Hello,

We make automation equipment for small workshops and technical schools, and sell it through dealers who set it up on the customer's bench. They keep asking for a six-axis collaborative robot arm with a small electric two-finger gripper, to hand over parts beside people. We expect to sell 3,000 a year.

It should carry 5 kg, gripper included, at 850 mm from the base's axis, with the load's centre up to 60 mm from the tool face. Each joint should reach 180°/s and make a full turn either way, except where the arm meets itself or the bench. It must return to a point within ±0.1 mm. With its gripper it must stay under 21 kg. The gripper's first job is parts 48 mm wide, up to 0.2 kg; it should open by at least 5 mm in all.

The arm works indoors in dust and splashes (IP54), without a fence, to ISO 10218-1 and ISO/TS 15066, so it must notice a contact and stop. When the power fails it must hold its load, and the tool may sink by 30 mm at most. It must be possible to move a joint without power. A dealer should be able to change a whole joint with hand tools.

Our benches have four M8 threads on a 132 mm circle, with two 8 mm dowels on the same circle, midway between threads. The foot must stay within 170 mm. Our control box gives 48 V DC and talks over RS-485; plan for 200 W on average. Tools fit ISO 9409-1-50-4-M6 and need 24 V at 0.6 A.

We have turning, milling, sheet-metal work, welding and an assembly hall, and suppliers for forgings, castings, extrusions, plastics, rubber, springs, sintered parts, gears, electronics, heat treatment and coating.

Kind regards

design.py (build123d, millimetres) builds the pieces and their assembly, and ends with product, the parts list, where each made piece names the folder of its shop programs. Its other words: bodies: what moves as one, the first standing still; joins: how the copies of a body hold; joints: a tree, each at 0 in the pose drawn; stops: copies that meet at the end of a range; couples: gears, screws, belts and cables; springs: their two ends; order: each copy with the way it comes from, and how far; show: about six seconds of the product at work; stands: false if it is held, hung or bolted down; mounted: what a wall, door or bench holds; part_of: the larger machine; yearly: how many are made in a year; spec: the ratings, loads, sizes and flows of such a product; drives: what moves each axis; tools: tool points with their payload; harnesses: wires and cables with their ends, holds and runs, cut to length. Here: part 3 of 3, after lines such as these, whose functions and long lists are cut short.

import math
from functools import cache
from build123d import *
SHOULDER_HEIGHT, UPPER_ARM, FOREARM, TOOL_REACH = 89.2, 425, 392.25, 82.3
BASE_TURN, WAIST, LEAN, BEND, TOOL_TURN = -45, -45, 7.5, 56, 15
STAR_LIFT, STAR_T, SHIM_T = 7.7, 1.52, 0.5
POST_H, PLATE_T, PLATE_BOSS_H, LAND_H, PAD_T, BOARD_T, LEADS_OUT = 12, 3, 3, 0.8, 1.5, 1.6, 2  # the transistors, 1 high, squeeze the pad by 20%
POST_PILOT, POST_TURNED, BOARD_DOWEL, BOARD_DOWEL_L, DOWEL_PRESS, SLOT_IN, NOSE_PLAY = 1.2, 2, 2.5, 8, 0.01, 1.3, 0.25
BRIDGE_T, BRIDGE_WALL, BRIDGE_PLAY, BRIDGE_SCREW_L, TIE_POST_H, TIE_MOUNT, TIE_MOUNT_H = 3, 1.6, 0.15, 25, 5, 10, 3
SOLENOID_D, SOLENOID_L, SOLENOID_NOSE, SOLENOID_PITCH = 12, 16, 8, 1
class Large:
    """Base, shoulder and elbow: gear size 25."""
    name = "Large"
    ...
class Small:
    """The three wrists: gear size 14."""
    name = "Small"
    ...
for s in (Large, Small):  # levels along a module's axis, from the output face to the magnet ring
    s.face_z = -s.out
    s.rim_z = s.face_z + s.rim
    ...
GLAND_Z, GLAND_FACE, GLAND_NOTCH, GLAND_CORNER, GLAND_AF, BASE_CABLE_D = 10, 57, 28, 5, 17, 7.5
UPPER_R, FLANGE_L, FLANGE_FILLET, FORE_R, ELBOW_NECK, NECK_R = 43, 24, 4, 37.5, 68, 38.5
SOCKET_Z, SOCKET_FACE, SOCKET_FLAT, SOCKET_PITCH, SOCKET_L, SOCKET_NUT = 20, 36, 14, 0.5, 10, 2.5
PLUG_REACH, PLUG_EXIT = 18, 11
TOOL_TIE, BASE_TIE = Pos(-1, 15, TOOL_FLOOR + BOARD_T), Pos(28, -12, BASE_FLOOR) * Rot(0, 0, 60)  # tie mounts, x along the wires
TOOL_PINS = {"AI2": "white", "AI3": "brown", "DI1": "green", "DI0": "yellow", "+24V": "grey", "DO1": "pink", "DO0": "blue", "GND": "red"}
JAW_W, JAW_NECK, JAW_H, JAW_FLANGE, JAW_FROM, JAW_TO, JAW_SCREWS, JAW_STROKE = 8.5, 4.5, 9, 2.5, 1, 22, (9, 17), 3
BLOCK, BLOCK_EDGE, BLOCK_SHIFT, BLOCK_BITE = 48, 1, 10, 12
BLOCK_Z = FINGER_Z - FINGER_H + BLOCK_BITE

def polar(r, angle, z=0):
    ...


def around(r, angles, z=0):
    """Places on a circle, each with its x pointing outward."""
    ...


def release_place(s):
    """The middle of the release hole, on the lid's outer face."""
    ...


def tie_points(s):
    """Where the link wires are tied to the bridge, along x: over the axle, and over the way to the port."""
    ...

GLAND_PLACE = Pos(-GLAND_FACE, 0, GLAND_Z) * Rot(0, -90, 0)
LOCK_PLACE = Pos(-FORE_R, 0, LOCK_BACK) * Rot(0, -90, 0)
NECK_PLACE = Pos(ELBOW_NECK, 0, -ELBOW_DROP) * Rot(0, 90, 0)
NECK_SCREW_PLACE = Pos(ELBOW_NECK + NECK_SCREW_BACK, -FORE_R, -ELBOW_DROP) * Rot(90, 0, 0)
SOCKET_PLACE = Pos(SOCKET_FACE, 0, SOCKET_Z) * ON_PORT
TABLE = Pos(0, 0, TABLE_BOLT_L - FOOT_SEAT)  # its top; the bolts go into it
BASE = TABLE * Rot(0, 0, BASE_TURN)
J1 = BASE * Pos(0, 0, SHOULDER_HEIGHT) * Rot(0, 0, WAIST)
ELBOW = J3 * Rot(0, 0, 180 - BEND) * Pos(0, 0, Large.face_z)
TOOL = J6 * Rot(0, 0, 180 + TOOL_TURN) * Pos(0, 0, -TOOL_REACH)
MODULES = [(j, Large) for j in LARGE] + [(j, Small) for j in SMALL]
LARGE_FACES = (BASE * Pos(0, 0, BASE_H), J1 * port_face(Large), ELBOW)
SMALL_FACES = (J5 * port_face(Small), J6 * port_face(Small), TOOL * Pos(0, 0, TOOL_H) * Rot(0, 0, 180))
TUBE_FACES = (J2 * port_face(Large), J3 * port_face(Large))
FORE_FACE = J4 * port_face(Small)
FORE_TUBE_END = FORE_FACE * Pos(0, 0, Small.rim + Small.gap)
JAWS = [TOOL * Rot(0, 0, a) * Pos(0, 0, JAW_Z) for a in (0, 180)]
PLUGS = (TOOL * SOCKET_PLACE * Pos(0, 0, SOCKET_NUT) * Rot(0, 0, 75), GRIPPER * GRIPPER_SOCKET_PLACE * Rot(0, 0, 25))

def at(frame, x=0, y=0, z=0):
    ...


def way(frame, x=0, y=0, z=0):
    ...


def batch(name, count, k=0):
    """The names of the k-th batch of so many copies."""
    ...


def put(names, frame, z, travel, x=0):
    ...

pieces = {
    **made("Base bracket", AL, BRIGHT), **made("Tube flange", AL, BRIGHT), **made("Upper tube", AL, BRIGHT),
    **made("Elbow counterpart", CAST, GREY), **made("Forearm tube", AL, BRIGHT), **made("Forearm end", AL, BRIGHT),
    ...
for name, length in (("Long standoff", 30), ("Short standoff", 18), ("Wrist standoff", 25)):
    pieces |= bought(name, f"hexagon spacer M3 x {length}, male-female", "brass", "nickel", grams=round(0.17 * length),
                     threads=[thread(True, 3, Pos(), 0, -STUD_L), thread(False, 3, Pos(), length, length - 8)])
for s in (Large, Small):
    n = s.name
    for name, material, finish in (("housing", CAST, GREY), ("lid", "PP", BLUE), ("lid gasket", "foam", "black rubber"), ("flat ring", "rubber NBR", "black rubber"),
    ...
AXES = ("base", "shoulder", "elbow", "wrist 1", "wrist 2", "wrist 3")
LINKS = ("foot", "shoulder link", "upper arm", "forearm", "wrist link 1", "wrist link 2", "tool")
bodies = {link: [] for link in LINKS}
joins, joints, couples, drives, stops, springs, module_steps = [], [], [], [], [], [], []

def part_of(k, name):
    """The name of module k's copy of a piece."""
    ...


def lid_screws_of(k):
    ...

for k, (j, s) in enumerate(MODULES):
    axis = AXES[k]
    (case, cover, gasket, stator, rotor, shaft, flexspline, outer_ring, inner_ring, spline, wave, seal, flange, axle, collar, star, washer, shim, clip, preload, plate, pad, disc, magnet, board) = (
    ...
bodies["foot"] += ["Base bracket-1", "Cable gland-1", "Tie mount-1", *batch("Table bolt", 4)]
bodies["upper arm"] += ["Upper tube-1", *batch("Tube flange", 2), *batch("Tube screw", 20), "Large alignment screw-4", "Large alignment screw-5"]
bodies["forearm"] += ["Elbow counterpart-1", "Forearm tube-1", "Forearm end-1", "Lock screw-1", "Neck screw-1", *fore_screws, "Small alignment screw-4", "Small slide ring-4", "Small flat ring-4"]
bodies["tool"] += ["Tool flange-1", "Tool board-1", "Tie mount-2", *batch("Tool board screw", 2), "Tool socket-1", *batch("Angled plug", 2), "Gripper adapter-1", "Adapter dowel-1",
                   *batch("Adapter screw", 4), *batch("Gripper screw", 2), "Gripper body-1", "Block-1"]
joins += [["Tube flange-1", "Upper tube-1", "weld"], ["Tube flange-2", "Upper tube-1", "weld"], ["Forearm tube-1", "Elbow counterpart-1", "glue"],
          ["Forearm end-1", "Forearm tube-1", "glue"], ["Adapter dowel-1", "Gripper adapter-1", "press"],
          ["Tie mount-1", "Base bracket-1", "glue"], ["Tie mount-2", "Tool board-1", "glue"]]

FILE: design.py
# The jaws' range starts on the block; empty, each closes by JAW_FROM more
for k, (name, jaw) in enumerate(zip(("grip", "second jaw"), JAWS)):
    bodies[f"jaw {k + 1}"] = [f"Gripper jaw-{k + 1}", f"Finger-{k + 1}", *batch("Finger screw", 2, k)]
    joints.append({"name": name, "type": "slide", "on": "tool", "moves": f"jaw {k + 1}", "at": at(jaw), "axis": way(jaw, y=1), "range": [0, JAW_STROKE]})
couples.append({"follows": "second jaw", "drive": "grip", "ratio": 1, "between": ["Gripper jaw-2", "Gripper jaw-1"], "unit": True})
drives.append({"joint": "grip", "by": ["Gripper body-1", "Gripper jaw-1"], "rated": 60, "peak": 60, "speed": 60})


def module(k, *more):
    """Module k is built aside, with what else is started in its port."""
    return {"group": f"{AXES[k]} module", "steps": module_steps[k] + list(more)}


def start_screws(s, k, face):
    return put(batch(f"{s.name} hex screw", len(s.bolt_angles), k), face, 1, 20)


def connect(group, s, k, face, side):
    """A keyhole connection: on, twist, then alignment screw and the two rings. side: 1 if the group carries the keyholes, -1 if it carries the screws."""
    return [{**put(f"@{group}", face, side, 20), "turn": {"at": at(face), "axis": way(face, z=1), "angle": -side * s.twist}},
            put(f"{s.name} alignment screw-{k + 1}", face, 0, 25, x=1),
            {"put": [f"{s.name} slide ring-{k + 1}"], "in_place": "opened"},
            {"put": [f"{s.name} flat ring-{k + 1}"], "in_place": "opened"}]  # an endless band, parked on the housing and slipped into the gap


def screw_tube(k):
    """Five screws from each side of the upper tube, and the alignment screw."""
    face = TUBE_FACES[k]
    return [*({"put": batch("Tube screw", 5, 2 * k + n), "path": [[20 * v for v in way(face, z=1)], [90 * v for v in way(face, y=side)]]} for n, side in enumerate((1, -1))),
            put(f"Large alignment screw-{k + 4}", face, 0, 25, x=1)]


order = [
    {"put": ["Base bracket-1"]}, put("Cable gland-1", BASE * GLAND_PLACE, 1, 30), put(["Tie mount-1", *batch("Table bolt", 4)], BASE, 1, 40), start_screws(Large, 0, LARGE_FACES[0]),
    module(0, start_screws(Large, 1, LARGE_FACES[1])), *connect("base module", Large, 0, LARGE_FACES[0], 1),
    module(1), *connect("shoulder module", Large, 1, LARGE_FACES[1], 1),
    {"group": "upper tube", "steps": [{"put": ["Upper tube-1"]}, put("Tube flange-1", TUBE_FACES[0], -1, 15), put("Tube flange-2", TUBE_FACES[1], -1, 15)]},
    put("@upper tube", TUBE_FACES[0], 1, 20), *screw_tube(0),
    module(2), put("@elbow module", TUBE_FACES[1], -1, 20), *screw_tube(1),
    {"group": "forearm", "steps": [{"put": ["Elbow counterpart-1"]}, put("Forearm tube-1", FORE_FACE, -1, 30), put("Forearm end-1", FORE_FACE, -1, 30),
                                   put("Lock screw-1", FORE_TUBE_END * LOCK_PLACE, 1, 12), put("Neck screw-1", ELBOW * NECK_SCREW_PLACE, 1, 12),
                                   start_screws(Large, 2, LARGE_FACES[2])]},
    *connect("forearm", Large, 2, LARGE_FACES[2], -1),
    module(3, start_screws(Small, 3, FORE_FACE)), *connect("wrist 1 module", Small, 3, FORE_FACE, -1),
    module(4, start_screws(Small, 0, SMALL_FACES[0])), *connect("wrist 2 module", Small, 0, SMALL_FACES[0], -1),
    module(5, start_screws(Small, 1, SMALL_FACES[1])), *connect("wrist 3 module", Small, 1, SMALL_FACES[1], -1),
    {"group": "tool flange", "steps": [{"put": ["Tool flange-1"]}, put("Tool board-1", TOOL, 1, 30), put(["Tie mount-2", *batch("Tool board screw", 2)], TOOL, 1, 30),
                                       put("Tool socket-1", TOOL, 0, 20, x=1), start_screws(Small, 2, SMALL_FACES[2])]},
    *connect("tool flange", Small, 2, SMALL_FACES[2], -1),
    *(put(part_of(k, name), j, 1, 50) for k, (j, s) in enumerate(MODULES) for name in ("wire bridge", "bridge screw")),
    *(put(names, j, 1, 60) for k, (j, s) in enumerate(MODULES) for names in (part_of(k, "lid gasket"), part_of(k, "lid"), lid_screws_of(k))),
    *(put(f"Release plug-{k + 1}", j * release_place(s), 1, 15) for k, (j, s) in enumerate(MODULES)),
    {"group": "gripper", "steps": [{"put": ["Gripper body-1", *batch("Gripper jaw", 2)]}, put("Gripper adapter-1", TOOL, 1, 15),
                                   put([*batch("Gripper screw", 2), "Adapter dowel-1"], TOOL, 1, 25), put(batch("Finger", 2), TOOL, -1, 15), put(batch("Finger screw", 4), TOOL, -1, 35)]},
    put("@gripper", TOOL, -1, 15), put(batch("Adapter screw", 4), TOOL, -1, 25), put("Angled plug-1", PLUGS[0], 1, 15), put("Angled plug-2", PLUGS[1], 1, 15), put("Block-1", TOOL, -1, 25),
]

# ================================================================ wiring
# Rails. 48 V: from the control box by the base cable, then from board to board (J1 by the axle, J2 by the port). The controller holds the arm's mean draw to 7 A.
#   A fuse stands before each thinner wire: 10 A in the control box (AWG18), 5 A on the elbow's board (J7, AWG22), 3 A on each wrist's (J1, AWG24), 1 A on the tool board.
#   12 V: a step-down on each drive board, behind a 0.5 A fuse that it shares with the brake, for the gate drivers. 3.3 V: a second one, for controller, encoders and bus.
#   24 V, 0.6 A: a step-down on the tool board, for the gripper, by the socket's leads and the gripper lead.
# Each motor hangs on its own board's three half bridges (J5, motor leads).
#   With 70% left after gear and seals, rated and peak torque take 11.1 and 16.7 A in a large joint; a wrist, whose seals count for more, takes 2 and 4.7 A.
# Each brake solenoid (J6, brake leads) pulls in on the full 48 V for 0.2 s, and is then held at 2 W by pulses.
# Both encoders of a joint are read by chips on its board. The RS-485 pair is twisted, and runs with the 48 V pair (J3, J4). The cable's screen earths the base through the gland.
# The stop button is on the control box's pendant. The drives slow the arm, and within 0.5 s the box parts it from the supply and leaves it on the braking resistor.
#   Each board's supervisor drops its brake under 43 V, whatever the controller does; a motor at full speed gives back only 40 V.
BOARD_REFS = {"axle power": "J1", "port power": "J2", "axle bus": "J3", "port bus": "J4", "wrist power": "J7"}
# Along each link: the rail's net, size and amps, then the free lengths: power and bus plug to the first tie, tie to tie, second tie to power and bus plug.
FEEDS = (("+48V", "AWG18", 7), ("+48V", "AWG18", 7), ("+48V", "AWG18", 7), ("FEED>+48V", "AWG22", 3.9), ("FEED>+48V", "AWG24", 2.7), ("FEED>+48V", "AWG24", 1.5), ("FEED", "AWG24", 0.35))
FEED_LENGTHS = ((33, 27, 256, 34, 35), (36, 29, 258, 35, 35), (36, 29, 410, 36, 29), (31, 34, 560, 22, 27), (28, 30, 147, 22, 27), (28, 30, 147, 22, 27), (28, 30, 150, 21, 13))
FEED_WIRE, BUS_WIRE = "PTFE flex", "AWG28 silicone"  # fine strands in a thin wall bear the loops' bends as the joints turn
BASE_CABLE_L, GLAND_GRIP, JACKET_IN, CORES_L, GRIPPER_LEAD_L, SOCKET_LEADS_L = 165, 5, 14, (41, 31), 95, 29
# A link's harness is threaded once the link is whole, and plugged and tied once the bridges are on. Base and tool flange have no lid: they get theirs before they are closed.
LAID_AFTER = ("Tie mount-1", "Large flat ring-2", "Large alignment screw-5", "Small flat ring-4", "Small flat ring-1", "Small flat ring-2", "Tie mount-2")
GLAND = BASE * GLAND_PLACE
BASE_PLUGS = {"power": ("XT30", Pos(-8, -27, 7)), "bus": ("JST SM 2", Pos(-8, -16, 7))}  # where the base cable is plugged to the arm


def on_board(k, side, power=None):
    """A link harness's end in module k: its two plugs with the arch to each, its tie, and the way from the tie down the axle or out of the port."""
    j, s = MODULES[k]
    x, step = tie_points(s)[side], part_of(k, "bridge screw")
    plugs = [({"board": part_of(k, "drive board"), "ref": BOARD_REFS[key], "after": step}, [at(j, (s.sockets[key][0] + x) / 2, s.sockets[key][1] / 2, s.arch)])
             for key in (power or f"{side} power", f"{side} bus")]
    path = [at(j), at(j, z=s.face_z)] if side == "axle" else [at(j, x + 1, 0, s.plate_z - 2)]
    return plugs, {"tie": part_of(k, "wire bridge"), "at": at(j, x, 0, s.bridge_z + TIE_POST_H / 2), "along": way(j, z=1), "after": step}, path


def on_mount(n, frame, s, plugs):
    """The same at a tie mount."""
    return [(plug, []) for plug in plugs], {"tie": f"Tie mount-{n}", "at": at(frame, z=TIE_MOUNT_H + s.bundle_r), "along": way(frame, x=1)}, []


def base_plug(pair, out):
    by, place = BASE_PLUGS[pair]
    return {"on": "Base bracket-1", "by": by, "at": at(BASE * place), "out": way(BASE, x=out), "row": way(BASE, y=1)}


# A link's harness is tied at both sides of its joint, so that the twist stays out of the plugs. The loops give it the length for a turn each way.
SPANS = ((on_mount(1, BASE * BASE_TIE, Large, [{**base_plug(pair, 1), "mates": f"Base cable.{pair}"} for pair in BASE_PLUGS]),
          [at(BASE, x, y, 8) for x, y in ((34, 10), (18, 31), (-10, 32), (-26, 14), (-15, 0))], on_board(0, "axle")),
         (on_board(0, "port"), [at(J1, *p) for p in ((52, 14, 16), (58, 33, 2), (62, 24, -22), (62, 2, -24), (61, -4, -8))], on_board(1, "axle")),
         (on_board(1, "port"), [at(f, z=FLANGE_L) for f in TUBE_FACES], on_board(2, "port")),
         (on_board(2, "axle", "wrist power"), [at(ELBOW, 15, 0, -38), at(ELBOW * NECK_PLACE), at(FORE_TUBE_END)], on_board(3, "port")),
         (on_board(3, "axle"), [], on_board(4, "port")), (on_board(4, "axle"), [], on_board(5, "port")),
         (on_board(5, "axle"), [at(TOOL, x, y, 26) for x, y in ((10, -4), (19, 3), (14, 14))],
          on_mount(2, TOOL * TOOL_TIE, Small, [{"board": "Tool board-1", "ref": ref} for ref in ("J1", "J2")])))
BASE_CORES = (("+48V", "power.1", "red", "AWG16", 7), ("GND", "power.2", "black", "AWG16", 7), ("BUS_A", "bus.1", "white", "AWG24", 0.06), ("BUS_B", "bus.2", "blue", "AWG24", 0.06))

harnesses = [{
    "name": "Base cable", "after": "Cable gland-1",
    "ends": {"box": {"by": "open", "at": at(TABLE, -155, -13, 4), "out": [0.25, 1, 0.2]}, "strip": {"on": "Cable gland-1", "by": "strip", "at": at(GLAND, z=-JACKET_IN), "along": way(GLAND, z=-1)},
             **{pair: {**base_plug(pair, -1), "fitted_in_place": True} for pair in BASE_PLUGS}},
    "holds": {"gland": {"by": "Cable gland-1", "at": at(GLAND, z=GLAND_GRIP), "along": way(GLAND, z=-1)}},
    "runs": [["box", BASE_CABLE_L, at(TABLE, -125, 50, 12), "gland", GLAND_GRIP + JACKET_IN, "strip"], ["strip", CORES_L[0], "power"], {"via": ["strip", CORES_L[1], "bus"], "cover": "twisted"}],
    "cables": [{"kind": "2x1.3 + 2x0.2 screened cable, grey", "d": BASE_CABLE_D, "from": "box", "to": "strip",
                "cores": [[net, str(n), str(n), f"{colour} {size}", amps] for n, (net, _, colour, size, amps) in enumerate(BASE_CORES, 1)]}],
    "wires": [[net, f"strip.{n}", pin, f"{size} flex {colour}", amps] for n, (net, pin, colour, size, amps) in enumerate(BASE_CORES, 1)]}]
for k, (((near, first_tie, out), between, (far, second_tie, back)), (rail, size, amps), lengths) in enumerate(zip(SPANS, FEEDS, FEED_LENGTHS)):
    tails = list(zip(("a power", "a bus", "b power", "b bus"), near + far, lengths[:2] + lengths[3:]))
    harnesses.append({
        "name": f"{LINKS[k].capitalize()} wires", "after": LAID_AFTER[k], "ends": {name: plug for name, (plug, _), _ in tails}, "holds": {"a": first_tie, "b": second_tie},
        "runs": [{"via": ["a", lengths[2], *out, *between, *back[::-1], "b"], **({"cover": "braid"} if "arm" in LINKS[k] else {})},
                 *({"via": [name, length, *arch, name[0]], **({"cover": "twisted"} if "bus" in name else {})} for name, (_, arch), length in tails)],
        "wires": [[net, f"a {pin}", f"b {pin}", f"{gauge} {colour}", load] for net, pin, gauge, colour, load in (
            (rail, "power.1", f"{size} {FEED_WIRE}", "red", amps), ("GND", "power.2", f"{size} {FEED_WIRE}", "black", amps),
            ("BUS_A", "bus.1", BUS_WIRE, "white", 0.06), ("BUS_B", "bus.2", BUS_WIRE, "blue", 0.06))]})
for k, (j, s) in enumerate(MODULES):
    (size, amps, pitch, length, (bow_r, bow_z)), board, brake = s.motor_leads, part_of(k, "drive board"), Vector(s.sockets["brake"][:2])
    slot, coil = j * around(s.leads_at[0], s.leads_at[1:])[0], Vector(polar(*s.pin_at))
    coil += (brake - coil).normalized() * 4.3
    # A wrist motor's leads leave on the outer side of its nose, and are bent outward past the brake star
    inset, past_star = (SLOT_IN, []) if s is Large else (0, [at(slot, LEADS_OUT, 0, s.star_z + STAR_T)])
    harnesses += [
        {"name": f"{AXES[k].capitalize()} motor leads", "after": f"@{AXES[k]} board",
         "ends": {"motor": {"on": part_of(k, "stator"), "by": "lead", "at": at(slot, -inset, 0, s.back_z), "out": way(j, z=1), "row": way(slot, y=1), "pitch": pitch},
                  "drive": {"board": board, "ref": "J5", **({"exit": way(j, *polar(-1, s.stage_angle))} if s is Large else {"fitted_in_place": True})}},  # a large motor's leads lie across the plug's solder cups
         "runs": [["motor", length, *past_star, at(slot, LEADS_OUT, 0, s.board_z + 5), at(j, *polar(bow_r, (s.leads_at[1] + s.stage_angle) / 2, bow_z)), "drive"]],
         "wires": [[phase, f"motor.{n + 1}", f"drive.{n + 1}", f"{size} PTFE {colour}", amps] for n, (phase, colour) in enumerate(zip("UVW", ("red", "yellow", "black")))]},
        {"name": f"{AXES[k].capitalize()} brake leads", "after": f"@{AXES[k]} board",
         "ends": {"coil": {"on": f"Brake solenoid-{k + 1}", "by": "lead", "at": at(j, coil.X, coil.Y, s.deck_z + SOLENOID_L), "out": way(j, z=1), "row": way(j, *polar(*s.pin_at)), "pitch": 1.3},
                  "drive": {"board": board, "ref": "J6"}},
         "runs": [["coil", s.brake_leads, "drive"]],
         "wires": [["AUX", "coil.1", "drive.1", "AWG26 silicone red", 0.17], ["BRAKE", "coil.2", "drive.2", "AWG26 silicone black", 0.17]]}]
GRIPPER_CORES = (("+24V", 5, 0.3), ("DO0", 7, 0.01), ("GND", 8, 0.3))

harnesses += [
    {"name": "Tool socket leads", "after": "Tool socket-1",
     "ends": {"socket": {"on": "Tool socket-1", "by": "lead", "at": at(TOOL * SOCKET_PLACE, z=-SOCKET_L), "out": way(TOOL, x=-1),
                         "pins": {str(n + 1): at(TOOL * SOCKET_PLACE, *polar(2 * (n < 7), n * 360 / 7, -SOCKET_L)) for n in range(8)}},
              "board": {"board": "Tool board-1", "ref": "J3", "fitted_in_place": True}},
     "runs": [["socket", SOCKET_LEADS_L, "board"]],
     "wires": [[net, f"socket.{n + 1}", f"board.{n + 1}", f"AWG28 silicone {colour}", 0.6 if n > 3 else 0.01] for n, (net, colour) in enumerate(TOOL_PINS.items())]},
    {"name": "Gripper lead", "after": "Angled plug-2",
     "ends": {name: {"on": on, "drawn": f"Angled plug-{n + 1}", "by": "M8 8", "at": at(PLUGS[n], PLUG_EXIT, 0, PLUG_REACH), "out": way(PLUGS[n], x=1)}
              for n, (name, on) in enumerate((("tool", "Tool socket-1"), ("gripper", "Gripper body-1")))},
     "runs": [["tool", GRIPPER_LEAD_L, at(TOOL, 55, -38, 18), at(TOOL, 42, -46, -5), "gripper"]],
     "cables": [{"kind": "8x0.14 PUR robot cable, grey", "d": 5, "from": "tool", "to": "gripper", "cores": [[net, str(pin), str(pin), TOOL_PINS[net], amps] for net, pin, amps in GRIPPER_CORES]}]}]

DIP, WRIST_OVER_TABLE = -35, TOOL_REACH - BLOCK_Z + BLOCK
FOLD = round(BEND - LEAN - DIP - math.degrees(math.acos((WRIST_OVER_TABLE - SHOULDER_HEIGHT - polar(UPPER_ARM, LEAN + DIP)[0]) / FOREARM)), 1)

product = {
    "name": "Six-axis collaborative robot arm with two-finger gripper",
    "yearly": 3000,
    "pieces": pieces, "bodies": bodies, "joins": joins, "joints": joints, "couples": couples, "drives": drives, "stops": stops, "springs": springs,
    # A wrist's rated torque carries 5 kg whose centre lies up to 75 from the tool face; further out it works for short times, within its peak.
    "tools": [{"on": "Tool flange-1", "at": at(TOOL), "payload_kg": 5}],
    "harnesses": harnesses,
    "order": order,
    "show": [{"move": {"base": -40, "shoulder": -20, "elbow": -25, "wrist 1": -45, "wrist 3": -30}, "seconds": 1.2},
             {"move": {"shoulder": DIP, "elbow": FOLD, "wrist 1": DIP + FOLD}, "seconds": 1},
             {"move": {"grip": JAW_STROKE}, "seconds": 0.4}, {"move": {"grip": 0}, "seconds": 0.4},
             {"move": {"base": 45, "shoulder": -10, "elbow": -20, "wrist 1": -30, "wrist 2": 70, "wrist 3": 30}, "seconds": 1.8},
             {"move": {axis: 0 for axis in AXES}, "seconds": 1.4}],
    "stands": False, "mounted": ["Base bracket-1", *batch("Table bolt", 4)], "part_of": "work table",
    "spec": {"grams": 18750, "volts": 48, "watts": 200, "ip": 54, "mates": [["Base bracket-1", "PCD 132"], ["Tool flange-1", "PCD 50"]]},
}
